Hand-over after the visit to the educational-toy packer, Thursday

They pack building kits for a large toy retailer, who reopens prices every year. They want a kit that a child of eight builds into a tentacle: a grabber worn on the forearm that curls round light things when the hand closes and opens when it lets go. No batteries. They expect 50,000 kits a year.

**What it must do**
- Hold a 50 g object about 60 mm across in the curl.
- Reach at least 300 mm ahead of the middle of the closed hand when open.
- Take no more than 25 N at the fingers, one-handed over the whole travel. A hand of that age spans about 65 mm.
- Survive a full 100 N squeeze, and 5,000 ordinary ones.
- Stay curled on a shop shelf with nobody holding it.

**Fit**
- Hand and forearm up to 170 mm round.
- Nothing more than 210 mm behind the middle of the closed hand, or it meets the elbow.
- No more than 180 g on the arm.
- It must join their other kits: 4.0 mm round holes on an 8 mm grid, with layers also 8 mm apart.

**Building and packing**
- The child builds it and takes it apart without tools. No push or pull over 50 N.
- It is packed loose in a box 250 mm long inside.
- EN 71-1, age 8 and up.

**Price**
They will pay €6.50 for the contents of the box, and expect that to fall each year. Tooling has to be recovered inside it, so every extra mould will be questioned.

**Our side**
We are an injection moulder. Our slides pull only square to the press, not at an angle. The presses set up for soft plastics take cavities up to 120 mm long. We have nobody for assembly beyond counting pieces into bags.

**Design reasoning**

## What the arm and the box dictate

The 250 mm box rules out a long backbone. The finger needs about 200 mm of free length, and its root must stand well ahead of the knuckles. The spine is therefore built up from short pieces on the 8 mm grid.

The load cases are a 50 g object in the curl, the steady squeeze, and a child's full 100 N on the handle.

## How the finger curls

| Option | Result |
|---|---|
| Five hard links on pins | About 250° of curl means 50° a joint, so it touches an object at corners. Each joint also needs a return spring |
| Two soft strips joined by ribs and drawn by a cord | 25 necks share the curl at 4 to 16° each, and are hinge and spring in one |

The strips win. Each has 28 round cells at 8 mm pitch, joined by necks 2.5 mm thick. Three cells sit in the root and 25 are free: 25 × 8 = 200 mm. The bends add up to 246°.

Five ribs hold the strips apart. Their arms slope 22.5°, which puts the cord's eye 16 × sin 22.5° = 6.1 mm inside the strips, so a pull becomes a bending moment. In TPU of 50 Shore D I estimate 14 N in the cord at full curl.

## The squeeze, and the span it costs

The lever turns in a slot in the spine, with the cord 48 mm above its pivot and its foot 64 mm below. It swings 75°. The distance from cord hole to cord shaft goes from 15.5 to 64.8 mm, so a stroke draws 49 mm.

The cord turns about 144° round its shaft. At a friction of 0.15 that raises 14 N to 20 N. At full squeeze the cord acts 31 mm from the pivot, so fingers 48 mm down need 20 × 31 / 48 = 13 N. The torque needed is 0.62 N m; 100 N there gives 4.8 N m.

| Option | Force | Span at the start |
|---|---|---|
| Lever, 48 mm above the pivot | 13 N | about 88 mm |
| Lever with all its travel in the last 30° | 13 × 49 / 18 = 35 N | about 62 mm |
| Finger ring straight on the cord, two right-angle turns | 22 N, and 26 N at friction 0.2 | about 73 mm |

Only the first keeps under 25 N with a margin, 48 mm down. It doesn't keep the 65 mm span: one hand works only the last 30°, or 18 mm of cord. From fully open, the other hand starts the lever. That must change: the lever has to draw all the cord in its last 30°, with necks so much softer that 35 N, or 35 × 19 / 13 = 51 N with a draggier cord, falls below 25 N even midway down, where each is 48 / 32 = 1.5 times as high. Such necks hang lower and open more weakly, so both have to be worked out together.

## A spine in short beams

The spine runs 43 pitches, 352 mm overall, and no beam exceeds 15 holes (119.8 mm). Up to its last two holes it is three to seven layers wide. Seven layers throughout would add about 0.9 m of beam, some 35 g, and use up the margin to 180 g.

Behind the grip the spine steps sideways to lie over the forearm. Three long pins and a block tie the step. A fourth pin runs into the far angle beam, making a triangle of pins that holds the grip square.

## One mould, several jobs

The price aim settles this. The lever is a spine beam, and so is the grip's core. The cord shaft is a second pivot pin. The display lock is a pin block, pushed into the lever's last hole and the grip hole 16 mm behind it. The short pin also jams the cord's ends.

| Pieces | Number | Material | Process and what it asks |
|---|---|---|---|
| Straight beams, 3 to 15 holes | 18 | ABS | Two-plate moulding; drafted, cored from both faces |
| Angle beams | 4 | ABS | Same section, two-plate |
| Pin blocks, root blocks | 6 + 2 | Acetal | Moulding with two slides for the pins |
| Forks | 2 | ABS | Two slides; core pins meet in the foot |
| Long, short, pivot pins | 19 + 5 + 2 | Acetal | A core pin from each end |
| Cross axles | 27 | Acetal | Two-plate; gate sunk 0.5 mm |
| Rib connectors | 5 | ABS | Split sockets, so that straight slides suffice |
| Finger strips | 2 | TPU | Indexing mould, four shots |
| Grip strip, loops | 1 + 2 | TPU | Moulded in the worn curve |

Acetal goes where a leg must spring or a surface slide, and into the axles, which a thumb pushes home. The cord, 0.5 mm clear polyester, is bought.

## Strips that outgrow the press

A finger strip is 27 × 8 + 7.6 = 223.6 mm long, and our soft-plastic cavities stop at 120 mm. It is moulded seven cells at a time. Successive shots meet in the middle of a cell, so no seam lies in a neck.

Grip and loops could be bent from that strip, which would save two moulds. But a neck is meant for 25° either way, while the grip's foot takes about 56° in one neck and the loop 41°. They get their own moulds, 110.5 mm long for the grip and under 216 / 2 + 7.6 = 116 mm for a loop.

## Joints for a thumb

Long and short pins are 3.8 mm tubes in 4.0 mm holes, with four ribs 4.08 mm across to take up the play. Their end lips slope at 45° behind, so they pull out by hand. Cross axles carry the strips and the forks. In a fork only short ribs grip them, in its cheeks and in one of the foot's two holes, and in a rib connector one short rib and the sides of the split socket, which keeps the push low. Axle ends are rounded at 0.6 mm. In the ribs the longer axle would stand 8 mm out of the finger and could hurt an eye when it springs open, so they take the kit's shorter one, which ends flush: 23.8 − 8 = 15.8 mm. Pushed in from the front, the cord's peg would stand as far out ahead of the tip, so it goes in from behind, with its free end and the cord's toward the hand. At full curl of the empty finger the cord can drag on it with 14 N at most, and its lips hold 24 N. Round an object that stops the curl it can drag harder: 25 N at the fingers gives up to 25 × 48 / 31 × 14 / 20 = 27 N, which may pull the peg out unless the cord's turns round the hub take part of it; their share is to be worked out, a third turn added if it falls short, and the hold tested.

## Under a full squeeze

With the lever's foot against the grip and 100 N midway between foot and pivot, the lever sees 100 × 64 / 4 = 1,600 N mm. At a hole that is 1,600 × 3.9 / 257 = 24 MPa, against about 40 for ABS.

With the cord's pull, the pivot carries about 77 N: 77 / 2 × 6 / 5.1 = 45 MPa, against about 65 for acetal. The cord shaft carries 33 N and sees 25 MPa. Both pins have no slit in their middle layer.

If an object stops the curl first, the cord takes it all: 100 × 32 / 31 = 103 N, and 3,200 × 3.9 / 257 = 49 MPa in the lever, which fails, as do both pins. A slip that limits the cord's pull must be added.

## Cord, building and service

The cord runs from the lever's top hole back round the shaft, forward beside the lever, along the spine and through the ribs to the tip. There is no wiring and there are no hoses.

1. Pin the centre beam to the far side beams. Build the grip aside and push it in.
2. Lay in the lever, push its pivot, and close the near side.
3. Add the wrist and forearm layers with their loops.
4. Build the finger aside, slide in its roots, and close them with blocks and outer beams.
5. Tie the cord at the tip, lock the lever, draw the cord to full curl and jam it.

A new cord needs only the two pegs pulled.

## Check against the brief

| Target | Verdict |
|---|---|
| 8 mm grid, 4.0 mm holes | Met: drawn so, with layers 7.8 + 0.2 = 8 mm apart |
| 250 mm box | Met: longest piece 223.6 mm |
| 300 mm reach | Met: about 360 mm |
| 210 mm behind the hand | Met: 281 − 91 = 190 mm, at the rear loop, both taken from the long side beams' front hole |
| 170 mm hand and arm | Met: 27 × 8 − π × 7.6 = 192 mm inside |
| 180 g | Estimated 145 to 155 g; to be weighed |
| 25 N squeeze | 13 N worked out 48 mm down, perhaps 19 N with a draggier cord; midway down 20 × 31 / 32 = 19 N, perhaps 29 N, which the new lever and necks must also cut; to be tested |
| One hand, 65 mm span | **Missed**: last 30° only |
| 100 N squeeze | **Missed** on paper round an object that stops the curl, until the cord has a slip. With the lever home, lever and pivot hold on paper; whole grip to be tested |
| Stays curled | On paper: the lock carries about 20 × 31 / 64 = 10 N; the cord's hold is to be tested |
| 50 g, 60 mm object | To be tested, also for the hold of the tip's peg under a hard squeeze |
| 50 N building force | Estimated 43 N to push an axle into a strip, and 48 N to draw the two pins on one side of a root block at once, before the drag of their ribs, so its slits must be longer than 5.5 mm; with ribs in both holes of its foot, a fork pushed onto both its strap axles at once might pass 50 N, so only one hole has them, which halves the push but also the hold; to be tested |
| 5,000 squeezes | To be tested: set in the necks, and the strip seams |
| EN 71-1 | To be tested |
| €6.50 | Not costed: tooling for 18 moulded shapes, material and press time have to be set against it and its yearly fall; served by the shared pieces, no angled slides and no factory assembly |

Some weak spots remain. With 50 g at the tip and the finger fully open, it may hang 60 to 115 mm low, so loads belong in the curl. The cord may go slack in the last few degrees of release; tying it about 6 mm shorter should cure that, but tightens the full curl to about 270°. The grip may lean 6 to 7° under the squeeze; its ties to the spine must be shown to bear that, or stiffened. The rear fork hangs from its beam's last hole, so it can tip back while no arm is in its loop.

The model below still has the present lever, necks and root block slits, and no slip for the cord; these hold up its release.

design.py (build123d, millimetres) builds the pieces and their assembly, and ends with product, the parts list, where each made piece names the folder of its shop programs. Its other words: bodies: what moves as one, the first standing still; joins: how the copies of a body hold; joints: a tree, each at 0 in the pose drawn; after: joints that move first; holds_by: the pair that keeps a setting, or hand, or load; stops: copies that meet at the end of a range; loops: pins that close a linkage; couples: gears, screws, belts and cables; cables: drawn only; order: each copy with the way it comes from, and how far; show: about six seconds of the product at work; stands: false if it is held, hung or bolted down; comes_out: pulls right out; yearly: how many are made in a year; spec: the ratings, loads, sizes and flows of such a product; drives: what moves each axis; tools: tool points with their payload.

FILE: design.py
"""Tentacle: a wearable, cord-driven curling grabber, built from a construction kit of beams, pins, axles and flexible strips.

x runs across the spine, y along it to the rear. Places are counted on the kit's grid:
layer (x, 0 at the lever), hole (y, 0 at the front of the long side beams) and level (z, 0 at the spine).
"""
import math

from build123d import *


# The grid and the beams
PITCH = 8.0
PLAY = 0.2
WIDTH = PITCH - PLAY  # a beam's square section, and the width of a strip
DRAFT, HOLE_DRAFT = 1.0, 0.6
EDGE_R = 0.3
LEAD_IN = 0.3  # the chamfer at the mouths of holes and on the ends of axles
BORE_D = 4.0
RECESS_D, RECESS_DEPTH = 5.1, 0.9  # takes a pin's collar or lips
NOTCH_LENGTH, NOTCH_WIDTH, NOTCH_DEPTH = 6.6, 1.6, 2.6
RIM, WEB, EYE_D = 1.1, 3.4, 7.0  # what the coring leaves of a beam: outer wall, middle web, ring round each hole
CORING_DEPTH = 2.9
ANGLE_HOLES = 3
GATE_SINK, GATE_NOTCH = 0.5, 2.4  # where a gate lies on a face that fits, its scar is sunk in a flat or notch so deep and wide

# Pins: slit acetal tubes. Each leg has a lip over its whole half, which catches beside the notches however the pin is turned.
PIN_D, PIN_BORE = BORE_D - PLAY, 1.8
PIN_SHORTFALL = 0.15  # a pin ends this far inside its last layer
COLLAR_D, COLLAR_LENGTH = 4.9, 1.6
LIP_RISE = 0.3  # a lip is a disc of the bore's size, set so far out: its leg closes by as much
LIP_SLOPE, LIP_LAND, LIP_LEAD = 0.5, 0.2, 0.6  # the back slopes at 45 degrees, so that a hand can pull the kit apart
SLIT_WIDTH = 1.2
FIRM_SLIT = 5.5  # loose pins and root blocks: 3.1% strain while they pass the bore, and the lips hold 24 N an end
LIGHT_SLIT = 7.0  # pin blocks, as one of them is the lock: 1.7% strain, and 10 N a pin
LONG_SLIT, WINDOW_LENGTH, BEAD_RISE = 4.6, 6.4, 0.1  # low lips on a window keep a long pin in its middle beam; with the window's give, the shorter slit is as firm
BEAD_RAMP = 15  # degrees, before and behind those lips: the window's legs are stiff, and a child's thumb has to close them
FRICTION_FIT = 0.08  # interference of the four ribs that take the play out of a fixed joint
FRICTION_R, FRICTION_ANGLE, FRICTION_FROM = 0.8, 55, 0.9  # the ribs lie about the slit's root, and so leave the lips open
FRICTION_TO = (3.3, 2.3)  # in a peg's first layer, and in its second, where they end beside the window and so pass the middle beam lightly

# Axles and the cross holes that grip them
AXLE_D, AXLE_ARM, AXLE_END_R = 3.8, 1.5, 0.6
GRIP_FIT = 0.2  # interference over an axle's tips: only on ribs in hard pieces
GRIP_RIB_R, GRIP_RIB_LENGTH = 0.25, 1.2  # the ribs are short, so that a child can push an axle in and pull it out
SNUG_FIT, SLIP_FIT = 0.02, 0.1  # a strip lies lightly on an axle's flanks; a hard piece's walls stand clear of it

# Blocks and forks
BLOCK_LENGTH = 3 * PITCH - PLAY
BLOCK_POCKET = WIDTH - 2 * RIM
HOLE_TUBE_D, PIN_TUBE_D = 6.0, 4.4  # the tube that lies in a block's pocket
CHEEK, CHEEK_LENGTH, CHEEK_R, CHEEK_POCKET = 3.9, 2 * PITCH - PLAY, 3.0, 2.4
FOOT_RELIEF_D, FOOT_RELIEF, FOOT_SLOT, FOOT_SLOT_DEPTH = 5.0, 2.0, (5.0, 1.2), 4.9  # coring from the rear of a fork's foot

# Rib connector
RIB_TILT = 22.5  # a 135 degree connector
HUB_D, ARM_D, ARM_LENGTH = 7.6, 7.0, 12.0
FLUTE_FROM, FLUTE_CORNER = 5.5, 1.75
# A socket is a split sleeve, cored across its arm so that the tool needs no angled slides: a slit and a window in the back,
# two pin holes where the flutes begin, and a flared mouth. Ledges at both ends of the window bear the axle
SOCKET_FROM, SOCKET_LEDGE, SOCKET_FIT = PITCH / 2, 2.0, 0.1
SHUT_OFF = 3.0  # degrees on the pin holes, whose steel shuts on steel
RIB_SPAN = 2 * PITCH  # from the hub to the middle of a cell

# Flexible strip: round cells with cross holes, joined by necks that bend and spring back.
STRIP_CELLS = 28
CELL_D, CELL_EDGE_R = 7.6, 0.4
NECK, NECK_R, NECK_FLARE = 2.5, 0.65, 0.5  # the waist, its radius, and how far from it the neck meets a cell
NECK_REACH = 25  # degrees to either side of straight, well before its cells meet
NECK_BLANK = (2.4, 3.2)  # the bridge between two cells, before its waist is rounded
SHOT_CELLS = 7  # a gate's dimple lies on one side of the strip, in the middle of every seven cells
DIMPLED_CELLS, DIMPLE_D, DIMPLE_DEPTH = tuple(range(SHOT_CELLS // 2 + 1, STRIP_CELLS, SHOT_CELLS)), 3.0, 0.35

# Finger
ROOT_HOLE, ROOT_LAYER, ROOT_CELLS = -9, 2, 3
RIB_CELLS = (5, 8, 12, 20, 28)
TURNED_RIBS = (20, 28)  # a connector fits either way round; these have their backs toward the tip
FINGER_BENDS = (13, 8, 4, 4, 7, 8, 7, 6, 6, 8, 10, 14, 16, 16, 16, 12, 6, 5, 8, 13, 16, 15, 13, 9, 6)  # degrees at the necks before cells 4 to 28
OPEN_CURL = 0.05

# Grip, lever and cord
GRIP_HOLE, GRIP_HOLES = 12, 13
SPINE_Z = GRIP_HOLES * PITCH + WIDTH / 2
GRIP_BOW_FRONT = (0, 0, 0, 0, 0, 0, 0, 0, 0.1, 0.8, 1.3, 1.5, 0.8)  # how far each cell stands off the grip beam, from the top
GRIP_BOW_REAR = (0, 0, 0, 0, 0.6, 1.1, 1.6, 2.0, 2.3, 2.5, 2.6, 2.3, 1.2)
PIVOT_HOLE, LEVER_UP, LEVER_DOWN = 8, 6, 8  # holes above and below the pivot
CENTRE_END = 6  # the centre beam's last hole, which stops the open lever
LOCK_SPAN = 2  # the lock block ties the lever's last hole to the grip hole at the same depth
SHAFT = (GRIP_HOLE + 1, 1)  # hole and level of the shaft that turns the cord: a smooth pin like the pivot, whose collar is the thin ring on its far side
CORD_D, CORD_TAIL = 0.5, 6.0  # clear polyester monofilament: it stretches under 3 mm at the full curl
CORD_GROOVE, CORD_JAM = 1.1, 0.15  # the width of a peg's groove, and the cord's interference between its floor and the hole
PEG_TURN = 45  # degrees: the grooves of the lever's peg lie beside the hole's notches
CORD_ASIDE = 1.5  # it rides on the shaft so far from the middle, toward the ring
CORD_SPREAD = 20  # degrees to each side, of the two turns on the last rib

# Hand loop and forearm loop: each is one strip, which hangs from a fork by its two middle cells; its ends cross on an axle below
FORKS = ((-2, 15), (-3, 34))  # layer and hole of a fork's axle; its loop hangs one hole further forward
LOOP_BENDS = {1: (5, 21, 25, 19, 11, 8, 6, 6, 5, 6, 6, 3, 2), -1: (41, 26, 11, 5, 8, 10, 10, 8, 8, 9, 8, 3, 0)}  # near half, far half
LOOP_GAP = 1.2  # between the crossed ends, for a blade of the tool
LOOP_SWEEP = {1: PITCH / 2, -1: PITCH / 2 + WIDTH + LOOP_GAP}  # how far to the rear each half ends

# Straight beams by their number of holes: layer, first hole, level
BEAMS = {
    15: [(0, CENTRE_END - 14, 0), (-2, 8, 0), (-3, 20, 0), (-4, 5, 0)],
    13: [(1, 0, 0), (-1, 0, 0), (-1, 20, 0), (-4, 20, 0), (-5, 15, 0)],
    9: [(1, ROOT_HOLE, 0), (-1, ROOT_HOLE, 0), (-3, 5, 0)],
    7: [(ROOT_LAYER + 1, ROOT_HOLE, 0), (-ROOT_LAYER - 1, ROOT_HOLE, 0)],
    3: [(1, GRIP_HOLE - 1, -2), (-1, GRIP_HOLE - 1, -2)],
}
ANGLES = [(side, *corner) for corner in ((GRIP_HOLE + 1, -1, 90), (GRIP_HOLE, -GRIP_HOLES, 0)) for side in (1, -1)]  # layer, corner hole, level, turn
BLOCKS = [(-2, 6), (-3, 18), (-2, 25), (-2, 28), (-2, 31)]  # layer, middle hole
ROOT_BLOCKS = [(ROOT_LAYER, -5), (-ROOT_LAYER, -5)]

# Pins: the layer of the short end, hole, level; the rest of the pin lies on the far side of it
BLUE_PINS = [(1, -1, 0), (1, 0, 0), (1, 6, 0), (-1, 20, 0), (-1, 22, 0)]
BLUE_PINS += [(1, -8, 0), (-2, 8, 0), (-2, 12, 0), (-3, 21, 0), (-3, 25, 0)]
# With the first pin block, three pins tie the forearm's beams to the spine. A fourth runs into the far angle beam,
# which so becomes the diagonal of a triangle of pins that holds the grip square
BLUE_PINS += [(-1, 9, 0), (-1, 11, 0), (-1, GRIP_HOLE + 1, 0)]
BLACK_PINS = [(1, GRIP_HOLE, level) for level in (0, -1, -2, 2 - GRIP_HOLES, 1 - GRIP_HOLES)] + [(-1, 10, 0)]
PIVOT_PIN = (1, PIVOT_HOLE, 0)
SHORT_PINS = [(-4, 16, 0), (-3, 31, 0)]
SHORT_BLUE_PIN = (-4, 15, 0)

# Axles: middle layer, hole, level
ROOT_AXLES = [(side * ROOT_LAYER, hole, 0) for side in (1, -1) for hole in (ROOT_HOLE, ROOT_HOLE + ROOT_CELLS - 1)]
GRIP_AXLES = [(0, GRIP_HOLE + side, level) for side, level in ((-1, -1), (-1, -2), (1, -2))]
GRIP_END_AXLES = [(0.5, GRIP_HOLE + side, 0) for side in (-1, 1)]  # two layers long: they leave the far beams' holes to pins


def at(layer, hole, level=0, turn=0):
    """A place on the grid: the piece's Z lies across the spine, its X along it until turned."""
    return Pos(layer * PITCH, hole * PITCH, SPINE_Z + level * PITCH) * Plane.YZ.location * Rot(0, 0, turn)


def pin_place(layer, hole, level):
    """A pin's collar lies behind its first layer, and its lips stand above and below the line of the spine's notches."""
    return at(layer, hole, level, 90) * Pos(0, 0, -PITCH / 2)


def heading(x, y):
    return math.degrees(math.atan2(y, x))


def cross_hole(soft=False):
    """The section of an axle's hole. A strip gives way itself; in a hard piece only the grip ribs do, and the wall is spared."""
    size, arm = (AXLE_D - GRIP_FIT, AXLE_ARM - SNUG_FIT) if soft else (AXLE_D + SLIP_FIT, AXLE_ARM + SLIP_FIT)
    with BuildSketch() as section:
        Rectangle(size, arm)
        Rectangle(arm, size)
    return section.sketch


def grip_ribs():
    """A short rib at the end of each arm of a hard cross hole along Z, with its middle at Z = 0."""
    with BuildPart() as ribs:
        with PolarLocations((AXLE_D - GRIP_FIT) / 2 + GRIP_RIB_R, 4):
            Cylinder(GRIP_RIB_R, GRIP_RIB_LENGTH)
    return ribs.part


def cross_mouth():
    """The chamfer round the mouth of a cross hole, from Z = 0 down."""
    with BuildPart() as room:
        for turn in (0, 90):
            with BuildSketch():
                Rectangle(AXLE_D - GRIP_FIT + 2 * LEAD_IN, AXLE_ARM + 2 * LEAD_IN, rotation=turn)
            extrude(amount=-LEAD_IN - PLAY, taper=45)
    return room.part


def both_faces(width):
    """The two faces of a piece that is so wide along Z, each with its Z outward."""
    return [Rot(turn, 0, 0) * Pos(0, 0, width / 2) for turn in (0, 180)]


def pin_hole(notch_length=NOTCH_LENGTH):
    """The room of a round hole along Z, narrowest in the middle, with a chamfer, a recess and two notches at each mouth."""
    with BuildPart() as room:
        with BuildSketch():
            Circle(BORE_D / 2)
        extrude(amount=PITCH / 2, taper=-HOLE_DRAFT)
        with Locations((0, 0, WIDTH / 2 - RECESS_DEPTH)):
            Cone(BORE_D / 2, BORE_D / 2 + LEAD_IN, LEAD_IN, align=(Align.CENTER, Align.CENTER, Align.MAX))
        with BuildSketch(Plane.XY.offset(WIDTH / 2 - RECESS_DEPTH)):
            Circle(RECESS_D / 2)
        extrude(amount=RECESS_DEPTH + PLAY, taper=-HOLE_DRAFT)
        with BuildSketch(Plane.XY.offset(WIDTH / 2 + PLAY)):
            Rectangle(notch_length, NOTCH_WIDTH)
        extrude(amount=-NOTCH_DEPTH - PLAY, taper=HOLE_DRAFT)
        mirror(about=Plane.XY)
    return room.part


def coring():
    """The four pockets that lie between two holes of a beam, beside its web."""
    with BuildPart() as room:
        with BuildSketch(Plane.XY.offset(WIDTH / 2)):
            Rectangle(PITCH, WIDTH - 2 * RIM)
            Rectangle(PITCH, WEB, mode=Mode.SUBTRACT)
            with Locations((PITCH / 2, 0), (-PITCH / 2, 0)):
                Circle(EYE_D / 2, mode=Mode.SUBTRACT)
        extrude(amount=-CORING_DEPTH, taper=HOLE_DRAFT)
        mirror(about=Plane.XY)
    return room.part


def beam(*arms):
    """A beam whose arms (holes, direction) start from a common hole at the origin."""
    holes = [Rot(0, 0, turn) * Pos(k * PITCH, 0) for count, turn in arms for k in range(1, count)]

    def outline(width):
        with BuildSketch() as band:
            for count, turn in arms:
                with Locations(Rot(0, 0, turn) * Pos((count - 1) * PITCH / 2, 0)):
                    SlotCenterToCenter((count - 1) * PITCH, width)
        return band.sketch

    outside, inside, room, pockets = outline(WIDTH), outline(WIDTH - 2 * RIM), pin_hole(), coring()
    with BuildPart() as rooms:
        with Locations(Pos(), *holes):
            add(room)
        extrude(inside, WIDTH, both=True, mode=Mode.INTERSECT)
    with BuildPart() as part:
        extrude(outside, WIDTH / 2, both=True, taper=DRAFT)
        fillet(part.faces().filter_by(Plane.XY).edges(), EDGE_R)
        add(rooms.part, mode=Mode.SUBTRACT)
        with Locations(*(hole * Pos(-PITCH / 2, 0) for hole in holes)):
            add(pockets, mode=Mode.SUBTRACT)
    return part.part


def make_beam_15():
    return beam((15, 0))


def make_beam_13():
    return beam((13, 0))


def make_beam_9():
    return beam((9, 0))


def make_beam_7():
    return beam((7, 0))


def make_beam_3():
    return beam((3, 0))


def make_angle_beam():
    return beam((ANGLE_HOLES, 0), (ANGLE_HOLES, 90))


def lip(back, lead):
    """A disc of the bore's size along Z: its land ends at the origin, with a ramp so long behind it and one before it."""
    edge, narrow = BORE_D / 2, BORE_D / 2 - LIP_SLOPE
    with BuildPart() as part:
        with BuildSketch(Plane.XZ):
            Polygon((0, -LIP_LAND - back), (narrow, -LIP_LAND - back), (edge, -LIP_LAND), (edge, 0), (narrow, lead), (0, lead), align=None)
        revolve(axis=Axis.Z)
    return part.part


def friction_rib(end):
    with BuildPart() as rib:
        with Locations((0, 0, (FRICTION_FROM + end) / 2)):
            Cylinder(FRICTION_R, end - FRICTION_FROM)
        chamfer(rib.edges().filter_by(GeomType.CIRCLE), LEAD_IN)
    return rib.part


def peg(layers, slit, root=0, smooth=False):
    """A pin's slit end, solid, along Z, with friction ribs and two lips in each layer (if smooth, only the lips at its tip); root reaches back into what carries it."""
    *middles, tip = [k * PITCH - PIN_SHORTFALL for k in range(layers if smooth else 1, layers + 1)]
    ramp = LIP_SLOPE / math.tan(math.radians(BEAD_RAMP))
    lips = [(tip, LIP_RISE, lip(LIP_SLOPE, LIP_LEAD)), *((middle, BEAD_RISE, lip(ramp, ramp)) for middle in middles)]
    ribs = [] if smooth else [friction_rib(end) for end in FRICTION_TO[:layers]]
    turns = (FRICTION_ANGLE, -FRICTION_ANGLE, 180 + FRICTION_ANGLE, 180 - FRICTION_ANGLE)
    with BuildPart() as part:
        with BuildSketch(Plane.XY.offset(-root)):
            Circle(PIN_D / 2)
        extrude(amount=root + tip - LIP_LEAD)
        for height, rise, disc in lips:
            with Locations((rise, 0, height - LIP_LEAD), (-rise, 0, height - LIP_LEAD)):
                add(disc)
        for k, rib in enumerate(ribs):
            with Locations(*(Rot(0, 0, turn) * Pos((BORE_D + FRICTION_FIT) / 2 - FRICTION_R, 0, k * PITCH) for turn in turns)):
                add(rib)
        with BuildSketch(Plane.XZ):
            with Locations((0, tip)):
                SlotOverall(2 * (LONG_SLIT if middles else slit), SLIT_WIDTH, rotation=90)
            for middle in middles:
                with Locations((0, middle - RECESS_DEPTH)):
                    SlotOverall(WINDOW_LENGTH, SLIT_WIDTH, rotation=90)
        extrude(amount=PIN_D, both=True, mode=Mode.SUBTRACT)
    return part.part


def pin_bore(start, layers):
    """The tapered room inside a peg, from start to its tip."""
    length = layers * PITCH - start
    with BuildPart() as room:
        with Locations((0, 0, start)):
            Cone(PIN_BORE / 2 - length * math.tan(math.radians(HOLE_DRAFT)), PIN_BORE / 2, length, align=(Align.CENTER, Align.CENTER, Align.MIN))
    return room.part


def pin(far_layers, smooth=False):
    """A pin with its collar at the origin: one layer above it, and so many below."""
    ends = [(Rot(turn, 0, 0), peg(layers, FIRM_SLIT, smooth=smooth), pin_bore(0, layers)) for turn, layers in ((0, 1), (180, far_layers))]
    with BuildPart() as part:
        Cylinder(COLLAR_D / 2, COLLAR_LENGTH)
        with Locations((COLLAR_D / 2, 0)):
            Box(2 * GATE_SINK, COLLAR_D, COLLAR_LENGTH, mode=Mode.SUBTRACT)
        for way, shank, bore in ends:
            with Locations(way):
                add(shank)
        for way, shank, bore in ends:
            with Locations(way):
                add(bore, mode=Mode.SUBTRACT)
    return part.part


def make_short_pin():
    """It is also the cord's peg: on each side a groove runs from slit to slit, through the collar, and jams up to two strands in the hole."""
    plain, floor = pin(1), BORE_D / 2 - CORD_D + CORD_JAM
    with BuildPart() as part:
        add(plain)
        with BuildSketch():
            with PolarLocations(floor, 2, start_angle=90):
                Rectangle(COLLAR_D, CORD_GROOVE, align=(Align.MIN, Align.CENTER))
        extrude(amount=PITCH / 2, both=True, mode=Mode.SUBTRACT)
    return part.part


def make_long_pin():
    return pin(2)


def make_pivot_pin():
    return pin(2, smooth=True)  # the lever turns on one, and the cord slides round another


def axle(layers):
    length = layers * PITCH - PLAY
    with BuildPart() as arms:
        Box(PITCH, AXLE_ARM, length)
        chamfer(arms.edges().filter_by(Axis.X), LEAD_IN)
        add(arms.part, rotation=(0, 0, 90))
    with BuildPart() as part:
        Cylinder(AXLE_D / 2, length)
        fillet(part.edges().filter_by(GeomType.CIRCLE), AXLE_END_R)
        add(arms.part, mode=Mode.INTERSECT)
        with Locations((AXLE_D / 2, 0)):
            Box(2 * GATE_SINK, 2 * AXLE_ARM, GATE_NOTCH, mode=Mode.SUBTRACT)
    return part.part


def make_axle_3():
    return axle(3)


def make_axle_2():
    return axle(2)


def block(shank, upright_holes, pockets, tube_d, bore_from):
    """A square block, three pitches long, with a pin on each side of each end; Y is up."""
    bore, room = pin_bore(bore_from, 1), pin_hole(WIDTH - 2 * RIM)
    pins = [Pos(end * PITCH, 0, 0) * Rot(way, 0, 0) * Pos(0, 0, PITCH / 2) for end in (1, -1) for way in (0, 180)]
    with BuildPart() as pocket:
        with BuildSketch(Plane.XZ.offset(WIDTH / 2)):
            Rectangle(BLOCK_POCKET, BLOCK_POCKET)
        extrude(amount=-CORING_DEPTH, taper=DRAFT)
        Cylinder(tube_d / 2, WIDTH, mode=Mode.SUBTRACT)
        mirror(about=Plane.XZ)
    with BuildPart() as part:
        with BuildSketch(Plane.XZ):
            Rectangle(BLOCK_LENGTH, WIDTH)
        extrude(amount=WIDTH / 2, both=True, taper=DRAFT)
        with BuildSketch(Plane.XZ):
            with Locations((BLOCK_LENGTH / 2, 0)):
                Rectangle(2 * GATE_SINK, GATE_NOTCH)
        extrude(amount=WIDTH / 2, taper=-DRAFT, mode=Mode.SUBTRACT)
        with Locations(*pins):
            add(shank)
            add(bore, mode=Mode.SUBTRACT)
        with Locations(*(Pos(k * PITCH, 0) * Rot(90, 0, 0) for k in upright_holes)):
            add(room, mode=Mode.SUBTRACT)
        with Locations(*((k * PITCH, 0) for k in pockets)):
            add(pocket.part, mode=Mode.SUBTRACT)
        if 0 in pockets:
            Cylinder(BORE_D / 2, PITCH, mode=Mode.SUBTRACT)
    return part.part


def make_pin_block():
    return block(peg(1, LIGHT_SLIT, PLAY, smooth=True), (-1, 1), (0,), HOLE_TUBE_D, 0)


def make_root_block():
    return block(peg(1, FIRM_SLIT, PLAY), (0,), (-1, 1), PIN_TUBE_D, -PITCH / 2)


def cheek_room():
    """The room in a fork's cheek, from its outer face at Z = 0 down: a cross hole in a ring, with a pocket before it and one behind.
    Each cheek has half of the ribs' length, at its inner face, where the core pin ends."""
    section, mouth, ribs = cross_hole(), cross_mouth(), grip_ribs()
    with BuildPart() as room:
        with BuildSketch():
            RectangleRounded(CHEEK_LENGTH - 2 * RIM, WIDTH - 2 * RIM, CHEEK_R - RIM)
            Circle(EYE_D / 2, mode=Mode.SUBTRACT)
        extrude(amount=-CHEEK_POCKET, taper=DRAFT)
        extrude(section, -CHEEK)
        add(mouth)
        with Locations((0, 0, -CHEEK)):
            add(ribs, mode=Mode.SUBTRACT)
    return room.part


def make_fork():
    """Two cheeks that straddle a beam, on an axle through their middle; close under the beam, a foot with two cross holes along X."""
    section, mouth, ribs, room = cross_hole(), cross_mouth(), grip_ribs(), cheek_room()
    front, rear = Plane.YZ.offset(-WIDTH / 2), Plane.YZ.offset(WIDTH / 2)
    foot_holes = [(-PITCH, side * PITCH / 2) for side in (1, -1)]
    with BuildPart() as part:
        with BuildSketch(Plane.YZ):
            with Locations((0, PITCH / 2 + CHEEK / 2), (0, -PITCH / 2 - CHEEK / 2)):
                Rectangle(WIDTH, CHEEK)
        extrude(amount=CHEEK_LENGTH / 2, both=True, taper=DRAFT)
        fillet(part.faces().filter_by(Plane.YZ).edges().filter_by(Axis.Z), CHEEK_R)
        with BuildSketch(Plane.YZ):
            with Locations((-PITCH / 2, 0)):
                Rectangle(PITCH + WIDTH, PITCH + 2 * CHEEK)
            Rectangle(PITCH + PLAY, PITCH, mode=Mode.SUBTRACT)
        extrude(amount=WIDTH / 2, both=True, taper=DRAFT)
        with Locations(*both_faces(PITCH + 2 * CHEEK)):
            add(room, mode=Mode.SUBTRACT)
        with BuildSketch(front):
            with Locations(*foot_holes):
                add(section)
        extrude(amount=WIDTH, mode=Mode.SUBTRACT)
        with Locations(*(front.location * Pos(*hole) * Rot(180, 0, 0) for hole in foot_holes)):
            add(mouth, mode=Mode.SUBTRACT)
        with Locations(rear.location * Pos(*foot_holes[0], -FOOT_SLOT_DEPTH)):  # the ribs lie where the core pins meet; one hole has none, as a child pushes the foot onto two axles at once
            add(ribs)
        with BuildSketch(rear):
            with Locations(*foot_holes):
                Circle(FOOT_RELIEF_D / 2)
        extrude(amount=-FOOT_RELIEF, taper=DRAFT, mode=Mode.SUBTRACT)
        with BuildSketch(rear):
            with Locations((-PITCH, 0)):
                Rectangle(*FOOT_SLOT)
        extrude(amount=-FOOT_SLOT_DEPTH, taper=HOLE_DRAFT, mode=Mode.SUBTRACT)
    return part.part


# A connector's arm on the side of +X has its own X along it, and its Z along the eye; the other arm is its mirror image.
ARM = Rot(0, 0, -RIB_TILT)
SOCKET_TIP, SOCKET_FLANK = (AXLE_D + SLIP_FIT) / 2, (AXLE_ARM + SLIP_FIT) / 2


def socket_mouth():
    """The outer end of an arm's socket: its chamfer, and the slot over the outer ledges, which flares on one side by the arm's tilt."""
    start, flare, mouth = ARM_LENGTH - SOCKET_LEDGE, SOCKET_LEDGE * math.tan(math.radians(RIB_TILT)), cross_mouth()
    with BuildPart() as room:
        with BuildSketch():
            Polygon((start, -SOCKET_TIP), (ARM_LENGTH, -SOCKET_TIP), (ARM_LENGTH, SOCKET_TIP + flare), (start, SOCKET_TIP), align=None)
        extrude(amount=SOCKET_FLANK, both=True)
        with Locations(Plane.YZ.offset(ARM_LENGTH)):
            add(mouth)
    return room.part


def socket_pin_holes():
    """The two holes in an arm's front, down to the socket's inner ledges."""
    with BuildPart() as room:
        with BuildSketch(Plane.XY.offset(-SOCKET_FLANK)):
            with Locations((SOCKET_FROM + SOCKET_LEDGE / 2, 0)):
                Rectangle(SOCKET_LEDGE, 2 * SOCKET_TIP)
                Rectangle(SOCKET_LEDGE, 2 * SOCKET_FLANK, mode=Mode.SUBTRACT)
        extrude(amount=SOCKET_FLANK + WIDTH / 2, taper=-SHUT_OFF)
    return room.part


def socket():
    """The room that takes an axle in an arm. The sleeve springs apart, and grips it between the window's sides; a rib presses it onto the ledges."""
    length, crest = ARM_LENGTH - SOCKET_FROM, (AXLE_D - GRIP_FIT - SLIP_FIT) / 2 + GRIP_RIB_R  # the rib also takes up the play over the ledges
    middle, ends = SOCKET_FROM + length / 2, [socket_mouth(), socket_pin_holes()]
    with BuildPart() as room:
        for height, size in ((SOCKET_TIP, (length, 2 * SOCKET_FLANK)), (SOCKET_FLANK, (length - 2 * SOCKET_LEDGE, AXLE_D - SOCKET_FIT))):
            with BuildSketch(Plane.XY.offset(height)):
                with Locations((middle, 0)):
                    Rectangle(*size)
            extrude(amount=-height - WIDTH / 2, taper=-HOLE_DRAFT)
        with Locations((middle, 0, crest)):
            Cylinder(GRIP_RIB_R, GRIP_RIB_LENGTH, rotation=(0, 90, 0), mode=Mode.SUBTRACT)
        add(ends)
    return room.part


def make_rib_connector():
    """A hub, whose hole is the cord's eye, with two fluted arms that each take an axle."""
    room, eye = socket(), pin_hole(HUB_D - 2 * RIM)
    with BuildPart() as arm:
        with BuildSketch(Plane.YZ):
            Circle(ARM_D / 2)
        extrude(amount=ARM_LENGTH)
        with BuildSketch(Plane.YZ.offset(FLUTE_FROM)):
            with GridLocations(2 * FLUTE_CORNER + ARM_D, 2 * FLUTE_CORNER + ARM_D, 2, 2):
                Rectangle(ARM_D, ARM_D)
        extrude(amount=ARM_LENGTH, mode=Mode.SUBTRACT)
        add(room, mode=Mode.SUBTRACT)
    with BuildPart() as part:
        with Locations(ARM):
            add(arm.part)
        mirror(about=Plane.YZ)
        with BuildSketch():
            Circle(HUB_D / 2)
        extrude(amount=WIDTH / 2, both=True, taper=DRAFT)
        add(eye, mode=Mode.SUBTRACT)
    return part.part


def strip(cells, dimpled=DIMPLED_CELLS):
    """The kit's flexible strip, through these places of its cells; the cross holes run along Z."""
    section, mouth = cross_hole(soft=True), cross_mouth()
    steps = [b.position - a.position for a, b in zip(cells, cells[1:])]
    necks = [Pos(place.position + step / 2) * Rot(0, 0, heading(step.X, step.Y)) for place, step in zip(cells, steps)]
    with BuildPart() as cell:
        Cylinder(CELL_D / 2, WIDTH)
        fillet(cell.edges().filter_by(GeomType.CIRCLE), CELL_EDGE_R)
        extrude(section, WIDTH, both=True, mode=Mode.SUBTRACT)
        with Locations(*both_faces(WIDTH)):
            add(mouth, mode=Mode.SUBTRACT)
    with BuildPart() as part:
        with Locations(*cells):
            add(cell.part)
        with Locations(*necks):
            Box(*NECK_BLANK, WIDTH - max(abs(step.Z) for step in steps))
        with Locations(*(neck * Pos(0, side * (NECK / 2 + NECK_R)) for neck in necks for side in (1, -1))):
            Cylinder(NECK_R, 2 * WIDTH, mode=Mode.SUBTRACT)
        for number in dimpled:
            with Locations(cells[number - 1] * Pos(0, -CELL_D / 2) * Rot(90, 0, 0)):
                Cone(DIMPLE_D / 2 - DIMPLE_DEPTH, DIMPLE_D / 2 + DIMPLE_DEPTH, 2 * DIMPLE_DEPTH, mode=Mode.SUBTRACT)
    return part.part


def straight_cells(first, last):
    """Cells first to last of a strip as it is moulded, counted from the one at the origin."""
    return [Pos(k * PITCH, 0) for k in range(first, last + 1)]


# A finger strip is moulded straight in an indexing tool, seven cells to a shot, and four shots give one strip.
# Two shots meet in the middle of a cell, which hardly bends, so that no seam lies in a neck.
def strip_length(whole, back):
    """The part of a strip from the front of the cell at the origin to so far back."""
    with BuildPart() as part:
        add(whole)
        with Locations((CELL_D / 2, 0)):
            Box(back + CELL_D / 2, PITCH, PITCH, align=(Align.MAX, Align.CENTER, Align.CENTER), mode=Mode.INTERSECT)
    return part.part


def make_finger_cell():
    return strip_length(strip(straight_cells(-1, 0), dimpled=()), PITCH / 2 + NECK_FLARE)


def make_finger_root():
    return strip_length(strip(straight_cells(1 - ROOT_CELLS, 1), dimpled=()), ROOT_CELLS * PITCH)


def grip_cells():
    """Down the front of the grip beam, round its foot and up its back; the origin is the beam's top hole."""
    foot = (GRIP_HOLES - 1 + math.sin(math.radians(60))) * PITCH
    front = [Vector(-PITCH - bow, -k * PITCH) for k, bow in enumerate(GRIP_BOW_FRONT)]
    rear = [Vector(PITCH + bow, -k * PITCH) for k, bow in enumerate(GRIP_BOW_REAR)]
    centres = [*front, Vector(-PITCH / 2, -foot), Vector(PITCH / 2, -foot), *rear[::-1]]
    ways = [after - before for before, after in zip(centres[:1] + centres, centres[1:] + centres[-1:])]
    return [Pos(centre) * Rot(0, 0, heading(way.X, way.Y)) for centre, way in zip(centres, ways)]


def make_grip_strip():
    return strip(grip_cells())


def loop_cells():
    """From a loop's near end across the front of the fork's foot to its far end; the origin is one pitch before the middle of the foot, Y is up and -Z to the rear."""
    halves = {}
    for side, bends in LOOP_BENDS.items():
        cells = [Pos(side * PITCH / 2, 0)]
        for bend in bends:
            cells.append(cells[-1] * Rot(0, 0, -side * bend / 2) * Pos(side * PITCH, 0) * Rot(0, 0, -side * bend / 2))
        halves[side] = [Pos(0, 0, -LOOP_SWEEP[side] * cell.position.Y / cells[-1].position.Y) * cell * Rot(0, 0, 180) for cell in cells]
    return halves[1][::-1] + halves[-1]


def make_loop_strip():
    return strip(loop_cells())


# The finger's middle line, a station for each cell: X toward the tip, Y into the curl.
# A neck bends along its whole length, and the cord shortens it; here it turns about its outer face
NECK_PIVOT = Pos(PITCH / 2, -NECK / 2)
STATIONS = {ROOT_CELLS: Plane(at(0, ROOT_HOLE).position, x_dir=(0, -1, 0), z_dir=(-1, 0, 0)).location}
for number, bend in enumerate(FINGER_BENDS, ROOT_CELLS + 1):
    STATIONS[number] = STATIONS[number - 1] * NECK_PIVOT * Rot(0, 0, bend) * Pos(PITCH / 2, NECK / 2)
FREE_CELLS = range(ROOT_CELLS + 1, STRIP_CELLS + 1)
EYE_RISE = RIB_SPAN * math.sin(math.radians(RIB_TILT))


def cell_place(number, side):
    """Where a finger cell lies in the near (1) or far (-1) strip: flat in the root, tilted from the first rib on."""
    share = min((number - ROOT_CELLS) / (RIB_CELLS[0] - ROOT_CELLS), 1)
    across = (1 - share) * ROOT_LAYER * PITCH + share * RIB_SPAN * math.cos(math.radians(RIB_TILT))
    return STATIONS[number] * Pos(0, 0, -side * across) * Rot(-side * share * RIB_TILT, 0, 0)


def hub_place(number):
    return STATIONS[number] * Pos(0, EYE_RISE) * Rot(0, 90, 0)


def loop_place(layer, hole):
    return Pos(at(layer, hole - 1, -1).position) * Plane.XZ.location

# The lever stands squeezed, as far as the lock block sets it.
GRIP_OFFSET = GRIP_HOLE - PIVOT_HOLE
LOCK_REACH = math.hypot(GRIP_OFFSET, LEVER_DOWN)
LEVER_LEAN = math.degrees(math.atan2(GRIP_OFFSET, LEVER_DOWN) - math.acos((LEVER_DOWN**2 + LOCK_REACH**2 - LOCK_SPAN**2) / (2 * LEVER_DOWN * LOCK_REACH)))
LEVER_STROKE = LEVER_LEAN + math.degrees(math.acos(WIDTH / ((PIVOT_HOLE - CENTRE_END) * PITCH)))
LEVER_TOP = at(0, PIVOT_HOLE, 0, LEVER_LEAN - 90) * Pos(-LEVER_UP * PITCH, 0)
LEVER_END = LEVER_TOP * Rot(0, 0, PEG_TURN)
LOCK_WAY = at(0, GRIP_HOLE, -LEVER_DOWN).position - (LEVER_TOP * Pos((LEVER_UP + LEVER_DOWN) * PITCH, 0)).position
LOCK = at(-1, GRIP_HOLE, -LEVER_DOWN, heading(LOCK_WAY.Y, LOCK_WAY.Z)) * Pos(-PITCH, 0)

if __name__ == "__main__":
    beam_15, beam_13, beam_9, beam_7, beam_3, angle_beam = make_beam_15(), make_beam_13(), make_beam_9(), make_beam_7(), make_beam_3(), make_angle_beam()
    pin_block, root_block, fork, rib_connector = make_pin_block(), make_root_block(), make_fork(), make_rib_connector()
    long_pin, short_pin, pivot_pin, axle_3, axle_2 = make_long_pin(), make_short_pin(), make_pivot_pin(), make_axle_3(), make_axle_2()
    finger_root, finger_cell, grip_strip, loop_strip = make_finger_root(), make_finger_cell(), make_grip_strip(), make_loop_strip()
    hand_fork, arm_fork = FORKS
    crossing = loop_cells()[0]
    assembly = Compound(children=[
        *[at(*place) * beam_15 for place in BEAMS[15]],  # Beam 15
        LEVER_TOP * beam_15,  # Lever-1
        *[at(*place) * beam_13 for place in BEAMS[13]],  # Beam 13
        at(0, GRIP_HOLE, 0, -90) * beam_13,  # Grip beam-1
        *[at(*place) * beam_9 for place in BEAMS[9]],  # Beam 9
        *[at(*place) * beam_7 for place in BEAMS[7]],  # Beam 7
        *[at(*place) * beam_3 for place in BEAMS[3]],  # Beam 3
        *[at(*place) * angle_beam for place in ANGLES],  # Angle beam
        *[at(*place) * pin_block for place in BLOCKS],  # Pin block
        LOCK * pin_block,  # Lock block-1
        *[at(*place) * root_block for place in ROOT_BLOCKS],  # Root block
        *[at(*place) * fork for place in FORKS],  # Fork
        *[pin_place(*place) * long_pin for place in BLUE_PINS],  # Blue pin
        *[pin_place(*place) * long_pin for place in BLACK_PINS],  # Black pin
        pin_place(*PIVOT_PIN) * pivot_pin,  # Pivot pin-1
        at(0, *SHAFT) * Rot(180, 0, 0) * Pos(0, 0, PITCH / 2) * pivot_pin,  # Cord shaft-1
        *[pin_place(*place) * short_pin for place in SHORT_PINS],  # Short pin
        LEVER_END * Pos(0, 0, PITCH / 2) * short_pin,  # Short pin-3
        hub_place(STRIP_CELLS) * Pos(0, 0, -PITCH / 2) * short_pin,  # Short pin-4
        pin_place(*SHORT_BLUE_PIN) * short_pin,  # Short blue pin-1
        *[cell_place(number, side) * Pos(0, 0, side * PITCH / 2) * axle_2 for number in RIB_CELLS for side in (1, -1)],  # Rib axle
        *[at(*place) * axle_3 for place in ROOT_AXLES + GRIP_AXLES],  # Axle 3
        at(*arm_fork) * axle_3,  # Axle 3-8
        loop_place(*arm_fork) * crossing * axle_3,  # Axle 3-9
        *[loop_place(*place) * Pos(side * PITCH / 2, 0, -PITCH / 2) * axle_2 for place in FORKS for side in (1, -1)],  # Axle 2
        at(*hand_fork) * axle_2,  # Axle 2-5
        loop_place(*hand_fork) * crossing * Pos(0, 0, -(WIDTH + LOOP_GAP) / 2) * axle_2,  # Axle 2-6
        *[at(*place) * axle_2 for place in GRIP_END_AXLES],  # Axle 2
        *[hub_place(number) * Rot(0, 180 * (number in TURNED_RIBS), 0) * rib_connector for number in RIB_CELLS],  # Rib connector
        *[cell_place(ROOT_CELLS, side) * finger_root for side in (1, -1)],  # Finger root
        *[cell_place(number, side) * finger_cell for side in (1, -1) for number in FREE_CELLS],  # Finger cell
        at(0, GRIP_HOLE) * grip_strip,  # Grip strip-1
        *[loop_place(*place) * loop_strip for place in FORKS],  # Loop strip
    ])

WHITE, BLACK, GREY, BLUE, ORANGE = "#f4f4f7 plastic", "#2c2c2e plastic", "#8d8f94 plastic", "#2f6fc0 plastic", "#f4511e plastic"
ACETAL = "acetal (POM)"
PIECES = {
    "Beam 15": ("beam_15", "ABS", WHITE), "Lever": ("beam_15", "ABS", WHITE), "Beam 13": ("beam_13", "ABS", WHITE), "Grip beam": ("beam_13", "ABS", WHITE), "Beam 9": ("beam_9", "ABS", WHITE),
    "Beam 7": ("beam_7", "ABS", BLACK), "Beam 3": ("beam_3", "ABS", BLACK), "Angle beam": ("angle_beam", "ABS", BLACK),
    "Pin block": ("pin_block", ACETAL, BLACK), "Lock block": ("pin_block", ACETAL, BLACK), "Root block": ("root_block", ACETAL, BLACK), "Fork": ("fork", "ABS", BLACK),
    "Blue pin": ("long_pin", ACETAL, BLUE), "Black pin": ("long_pin", ACETAL, BLACK), "Short pin": ("short_pin", ACETAL, BLACK), "Short blue pin": ("short_pin", ACETAL, BLUE),
    "Pivot pin": ("pivot_pin", ACETAL, BLACK), "Cord shaft": ("pivot_pin", ACETAL, BLACK),
    "Rib axle": ("axle_2", ACETAL, BLACK), "Axle 3": ("axle_3", ACETAL, BLACK), "Axle 2": ("axle_2", ACETAL, BLACK),
    "Rib connector": ("rib_connector", "ABS", GREY),
    "Finger root": ("finger_root", "TPU", ORANGE), "Finger cell": ("finger_cell", "TPU", ORANGE), "Grip strip": ("grip_strip", "TPU", ORANGE), "Loop strip": ("loop_strip", "TPU", ORANGE),
}

# Which copy has which hole of the grid
GRID = {(layer, first + k, level): f"Beam {count}-{n}" for count, places in BEAMS.items() for n, (layer, first, level) in enumerate(places, 1) for k in range(count)}
GRID |= {(0, GRIP_HOLE, -k): "Grip beam-1" for k in range(GRIP_HOLES)}
for n, (layer, hole, level, turn) in enumerate(ANGLES, 1):
    for k in range(ANGLE_HOLES):
        GRID[layer, hole, level + k] = GRID[layer, hole + (-k if turn else k), level] = f"Angle beam-{n}"


def copies(name, *numbers):
    return [f"{name}-{n}" for n in numbers]


def cell_name(number, side):
    if number == ROOT_CELLS:
        return f"Finger root-{1 + (side < 0)}"
    return f"Finger cell-{number - ROOT_CELLS + len(FREE_CELLS) * (side < 0)}"


def rib_axle(number, side):
    return f"Rib axle-{2 * RIB_CELLS.index(number) + 1 + (side < 0)}"


def connector(number):
    return f"Rib connector-{RIB_CELLS.index(number) + 1}"


def link(number, side):
    """The body of a finger cell, named by its strip (1 near, 2 far) and its number; a rib ties the two strips into one."""
    if number == ROOT_CELLS:
        return "frame"
    return f"rib {RIB_CELLS.index(number) + 1}" if number in RIB_CELLS else f"cell {1 + (side < 0)}-{number}"


def point(place, *offset):
    return tuple((place * Pos(*offset)).position)


def way(place, *direction):
    return tuple((place * Pos(*direction)).position - place.position)


# Pins and the blocks' pins snap into beams; axles are pressed into cross holes.
JOINS = [[f"{name}-{n}", GRID[layer - k, hole, level], "snap"]
         for name, places, layers in (("Blue pin", BLUE_PINS, 3), ("Black pin", BLACK_PINS, 3), ("Pivot pin", [PIVOT_PIN], 3),
                                      ("Short pin", SHORT_PINS, 2), ("Short blue pin", [SHORT_BLUE_PIN], 2))
         for n, (layer, hole, level) in enumerate(places, 1) for k in range(layers) if (layer - k, hole, level) in GRID]
JOINS += [[f"{name}-{n}", GRID[layer + side, hole + 1, 0], "snap"]
          for name, places in (("Pin block", BLOCKS), ("Root block", ROOT_BLOCKS)) for n, (layer, hole) in enumerate(places, 1) for side in (1, -1)]
JOINS += [["Cord shaft-1", name, "snap"] for name in copies("Angle beam", 1, 2)]
JOINS += [["Lock block-1", "Grip beam-1", "snap"]]  # its other pin snaps into the lever likewise; a hand pulls it off both before use
JOINS += [["Short pin-3", "Lever-1", "snap"], ["Short pin-4", connector(STRIP_CELLS), "snap"]]
GRIPS = {
    "Finger root-1": copies("Axle 3", 1, 2), "Finger root-2": copies("Axle 3", 3, 4), "Grip strip-1": copies("Axle 3", 5, 6, 7) + copies("Axle 2", 7, 8),
    "Fork-1": copies("Axle 2", 1, 5), "Loop strip-1": copies("Axle 2", 1, 2, 6),
    "Fork-2": ["Axle 2-3", "Axle 3-8"], "Loop strip-2": [*copies("Axle 2", 3, 4), "Axle 3-9"],
}
JOINS += [[shaft, holder, "press"] for holder, shafts in GRIPS.items() for shaft in shafts]
JOINS += [[rib_axle(number, side), holder, "press"] for number in RIB_CELLS for side in (1, -1) for holder in (connector(number), cell_name(number, side))]

# Every neck of the finger is a hinge that flexes, and springs straight as the lever is let go. The cord touches only the five ribs and draws
# them together, so only their necks are tied to the lever. Between two ribs the strips bend like bows under their string: those necks are free
# springs, which share the bend as their load allows and so wrap round an object. At each rib the far strip closes a loop with the near one.
BODIES = {"frame": ["Beam 15-1"], "lever": ["Lever-1", "Short pin-3"], "lock": ["Lock block-1"]}
NECKS, RIB_LOOPS = [], []
RIB_SHARES, BOW_SHARES = {}, {}  # degrees at a neck to one of the lever, with the finger empty
for number, bend in zip(FREE_CELLS, FINGER_BENDS):
    for side in (1, -1):
        BODIES.setdefault(link(number, side), []).append(cell_name(number, side))
        name = f"neck {1 + (side < 0)}-{number}"
        pivot = Pos(PITCH / 2, 0) if number in RIB_CELLS else NECK_PIVOT  # beside a rib it bends little, and turns about its middle
        neck = {"at": point(STATIONS[number - 1] * pivot, 0, 0, -side * RIB_SPAN), "axis": [-1, 0, 0], "flexes": cell_name(number, side)}
        if number in RIB_CELLS and side < 0:
            RIB_LOOPS.append({"between": [link(number - 1, side), link(number, side)], **neck})
            continue
        NECKS.append({"name": name, "type": "hinge", "on": link(number - 1, side), "moves": link(number, side), "range": [-NECK_REACH - bend, NECK_REACH - bend], **neck})
        (RIB_SHARES if number in RIB_CELLS else BOW_SHARES)[name] = bend * (1 - OPEN_CURL) / LEVER_STROKE
for number in RIB_CELLS:
    BODIES[link(number, 1)] += [connector(number), rib_axle(number, 1), rib_axle(number, -1)]
BODIES[link(STRIP_CELLS, 1)].append("Short pin-4")

# The cord: from the lever's peg round the shaft, past the lever, along the spine and straight from eye to eye. There are no electrics.
BESIDE_LEVER = WIDTH / 2 + CORD_D
WRAP_R = (BORE_D + CORD_D) / 2
EYE_IN = (BORE_D - CORD_D) / 2 - PLAY
CORD_DRIFT = (CORD_ASIDE + BESIDE_LEVER) / ((SHAFT[0] - PIVOT_HOLE - 2) * PITCH)  # its slope across the spine, from the shaft to the lever's side
SHAFT_PLACE = at(0, *SHAFT) * Pos(0, 0, -CORD_ASIDE)
CORD = [["lever", point(LEVER_TOP, (RECESS_D + CORD_D) / 2, 0, BESIDE_LEVER + CORD_D), (-0.1, 0.8, -0.6)]]
CORD += [["frame", point(SHAFT_PLACE * Rot(0, 0, turn), WRAP_R, 0), way(SHAFT_PLACE * Rot(0, 0, turn), 0, -1, drift)] for turn, drift in ((55, 0), (-15, 0), (-90, CORD_DRIFT))]
CORD += [["frame", point(at(0, hole), 0, PITCH - WRAP_R, BESIDE_LEVER), (drift, -1, 0)] for hole, drift in ((PIVOT_HOLE + 2, CORD_DRIFT / 2), (PIVOT_HOLE - 1, 0))]
CORD.append(["frame", point(at(0, ROOT_HOLE), 0, PITCH), (0, -1, 0)])
for number in RIB_CELLS[:-1]:
    CORD += [[link(number, 1), point(hub_place(number), 0, EYE_IN, mouth * (WIDTH / 2 + CORD_D))] for mouth in (-1, 1)]
CORD.append([link(STRIP_CELLS, 1), point(hub_place(STRIP_CELLS), 0, (RECESS_D + CORD_D) / 2, -BESIDE_LEVER - CORD_D)])  # beside the collar of the tip's peg


def cord_turn(body, place, wall):
    """A turn of cord out of one mouth of a hole, over its wall on the side of Y, and into the other mouth."""
    mouth, over, beside = (RECESS_D + CORD_D) / 2, wall + CORD_D, (WIDTH + CORD_D + PLAY) / 2
    stations = (((mouth, -beside), (1, 0)), ((over, -WIDTH / 3), (0, 1)), ((over, WIDTH / 3), (0, 1)), ((mouth, beside), (-1, 0)))
    return [[body, point(place, 0, *spot), way(place, 0, *direction)] for spot, direction in stations]


def cord_tail(body, place, direction):
    """The loose end beside a peg's collar."""
    start = Vector(point(place, 0, (RECESS_D + CORD_D) / 2, WIDTH / 2 + 2 * CORD_D))
    return [[body, tuple(start + Vector(direction).normalized() * length), direction] for length in (0, CORD_TAIL)]


# Each end of the cord is tied through a hole and jammed there in a peg's grooves: one turn at the lever, two at the tip.
TIP, TIP_BODY = hub_place(STRIP_CELLS), link(STRIP_CELLS, 1)
CORD_ENDS = [cord_turn("lever", LEVER_END, WIDTH / 2), cord_tail("lever", LEVER_END, (0.3, 0.8, 0.5)), cord_tail(TIP_BODY, TIP * Rot(180, 0, 0), way(TIP, 0, 0, -1))]
CORD_ENDS += [cord_turn(TIP_BODY, TIP * Rot(0, 0, turn), HUB_D / 2) for turn in (CORD_SPREAD, -CORD_SPREAD)]

NEAR, FAR, FRONT, REAR, BELOW = (1, 0, 0), (-1, 0, 0), (0, -1, 0), (0, 1, 0), (0, 0, -1)


def put(names, side, travel=3 * PITCH):
    return {"put": names, "from": side, "travel": travel}


def loop_steps(n, crossing_axle):
    """The strip grips an axle harder than the fork does, so the axles go into the strip first."""
    return {"group": f"loop {n}", "steps": [
        {"put": [f"Loop strip-{n}"]}, put(copies("Axle 2", 2 * n - 1, 2 * n), REAR), put([f"Fork-{n}"], REAR), put([crossing_axle], FRONT)]}


def outward(number, side):
    return way(cell_place(number, side), 0, 0, -side)


def rib_steps(number):
    """Both axles are pressed home in their connector."""
    return {"group": connector(number), "steps": [{"put": [connector(number)]}, *(put([rib_axle(number, side)], outward(number, side)) for side in (1, -1))]}


# The finger is built aside, with two hands: one holds a rib by its hub, and the other pushes a cell over the rib's axle, up to the arm's end.
# First the five ribs go into the near strip, then the far strip goes onto them from the tip on. Each strip is whole; its steps follow its listed cells
FINGER = [{"put": [cell_name(ROOT_CELLS, 1)]}, *(put([cell_name(number, 1)], outward(number, 1), PITCH) for number in FREE_CELLS)]
for number in RIB_CELLS:
    FINGER += [rib_steps(number), put(["@" + connector(number)], way(cell_place(number, 1), 0, 0, 1))]
FINGER += [put([cell_name(number, -1)], outward(number, -1)) for number in range(STRIP_CELLS, ROOT_CELLS - 1, -1)]

ORDER = [
    {"put": ["Beam 15-1"]}, put(copies("Blue pin", 1, 2, 3, 6), NEAR), put(["Beam 13-2"], FAR), put(["Beam 9-2"], FAR),
    {"group": "grip", "steps": [
        {"put": ["Grip beam-1"]}, put(copies("Black pin", 1, 2, 3, 4, 5), NEAR), put(["Grip strip-1"], NEAR), put(GRIPS["Grip strip-1"], NEAR),
        put(copies("Angle beam", 2, 4), FAR), put(["Beam 3-2"], FAR),
        put(["Cord shaft-1"], NEAR), put(["Angle beam-3"], NEAR), put(["Beam 3-1"], NEAR)]},
    put(["@grip"], NEAR), put(["Angle beam-1"], NEAR), put(["Lever-1"], NEAR), put(["Pivot pin-1"], NEAR), put(["Beam 13-1"], NEAR), put(["Beam 9-1"], NEAR),
    put([*copies("Blue pin", 11, 12, 13), "Black pin-6", "Pin block-1"], FAR),
    loop_steps(1, "Axle 2-6"),
    {"group": "wrist", "steps": [{"put": ["Beam 15-2"]}, put(["@loop 1"], BELOW), put(["Axle 2-5"], FAR)]},
    put(["@wrist"], FAR, 10 * PITCH), put([*copies("Blue pin", 7, 8), "Pin block-2"], FAR), put(["Beam 9-3"], FAR), put(copies("Blue pin", 4, 5), NEAR),
    put(["Beam 15-3"], FAR), *[put([name], NEAR) for name in copies("Pin block", 3, 4, 5)], put(["Beam 13-3"], NEAR),
    loop_steps(2, "Axle 3-9"), put(["@loop 2"], BELOW), put(["Axle 3-8"], FAR),
    put([*copies("Blue pin", 9, 10), "Short pin-2"], FAR), put(["Beam 15-4"], FAR), put(["Beam 13-4"], FAR),
    put(["Short pin-1", "Short blue pin-1"], FAR), put(["Beam 13-5"], FAR),
    {"group": "finger", "steps": FINGER}, put(["@finger"], FRONT, 5 * PITCH),
]
for n, side in enumerate((NEAR, FAR), 1):
    ORDER += [put([f"Root block-{n}"], side), put(copies("Axle 3", 2 * n - 1, 2 * n), side), put([f"Beam 7-{n}"], side)]
# The cord is tied at the tip and jammed; with the lever locked, it is drawn until the finger has its curl, and jammed at the lever.
ORDER += [put(["Short pin-4"], way(STATIONS[STRIP_CELLS], -1, 0, 0), PITCH), put(["Lock block-1"], FAR), put(["Short pin-3"], NEAR)]


def stroke(lever, seconds):
    """The lever goes to this angle, and the strips' bows between the ribs bend with it."""
    return {"move": {"lever": lever, **{neck: share * lever for neck, share in BOW_SHARES.items()}}, "seconds": seconds}


LOCK_OFF = 2 * PITCH
SQUEEZE = 100  # newtons: the full grip of a child of eight
product = {
    "name": "Tentacle: cord-driven curling grabber from a bionic construction kit",
    "yearly": 50000,
    "pieces": {name: {"folder": folder, "material": material, "finish": finish} for name, (folder, material, finish) in PIECES.items()},
    "bodies": BODIES,
    "joins": JOINS,
    "joints": [
        {"name": "lock", "type": "slide", "on": "frame", "moves": "lock", "at": point(LOCK, 0, 0), "axis": FAR, "range": [0, LOCK_OFF], "comes_out": True},
        {"name": "lever", "type": "hinge", "on": "frame", "moves": "lever", "at": point(at(0, PIVOT_HOLE), 0, 0), "axis": NEAR, "range": [-LEVER_STROKE, 0],
         "after": {"lock": LOCK_OFF}, "holds_by": ["Lock block-1", "Lever-1"]},  # with the lock off, only the hand holds it
        *NECKS,
    ],
    "stops": [{"joint": "lever", "at": 0, "between": ["Lever-1", "Grip strip-1"]}, {"joint": "lever", "at": -LEVER_STROKE, "between": ["Lever-1", "Beam 15-1"]}],
    "loops": RIB_LOOPS,
    "couples": [{"follows": neck, "drive": "lever", "ratio": share, "cable": True} for neck, share in RIB_SHARES.items()],  # the empty finger's shares
    "cables": [{"d": CORD_D, "finish": "white plastic", "through": run} for run in (CORD, *CORD_ENDS)],
    "drives": [],  # the hand works it: there is no motor, servo or cylinder
    "tools": [{"on": connector(STRIP_CELLS), "at": point(TIP, 0, 0), "payload_kg": 0.05}],
    "order": ORDER,
    "show": [{"move": {"lock": LOCK_OFF}, "seconds": 0.6}, stroke(-LEVER_STROKE, 1.8), stroke(0, 1.4),
             stroke(-LEVER_STROKE / 2, 0.9), stroke(0, 0.9), {"move": {"lock": 0}, "seconds": 0.6}],
    "stands": False,
    "spec": {"grams": 145,
             "loads": [{"on": "Lever-1", "newtons": SQUEEZE, "way": (0, 1, 0), "at": point(LEVER_TOP, (LEVER_UP + LEVER_DOWN / 2) * PITCH, 0)}]},
}
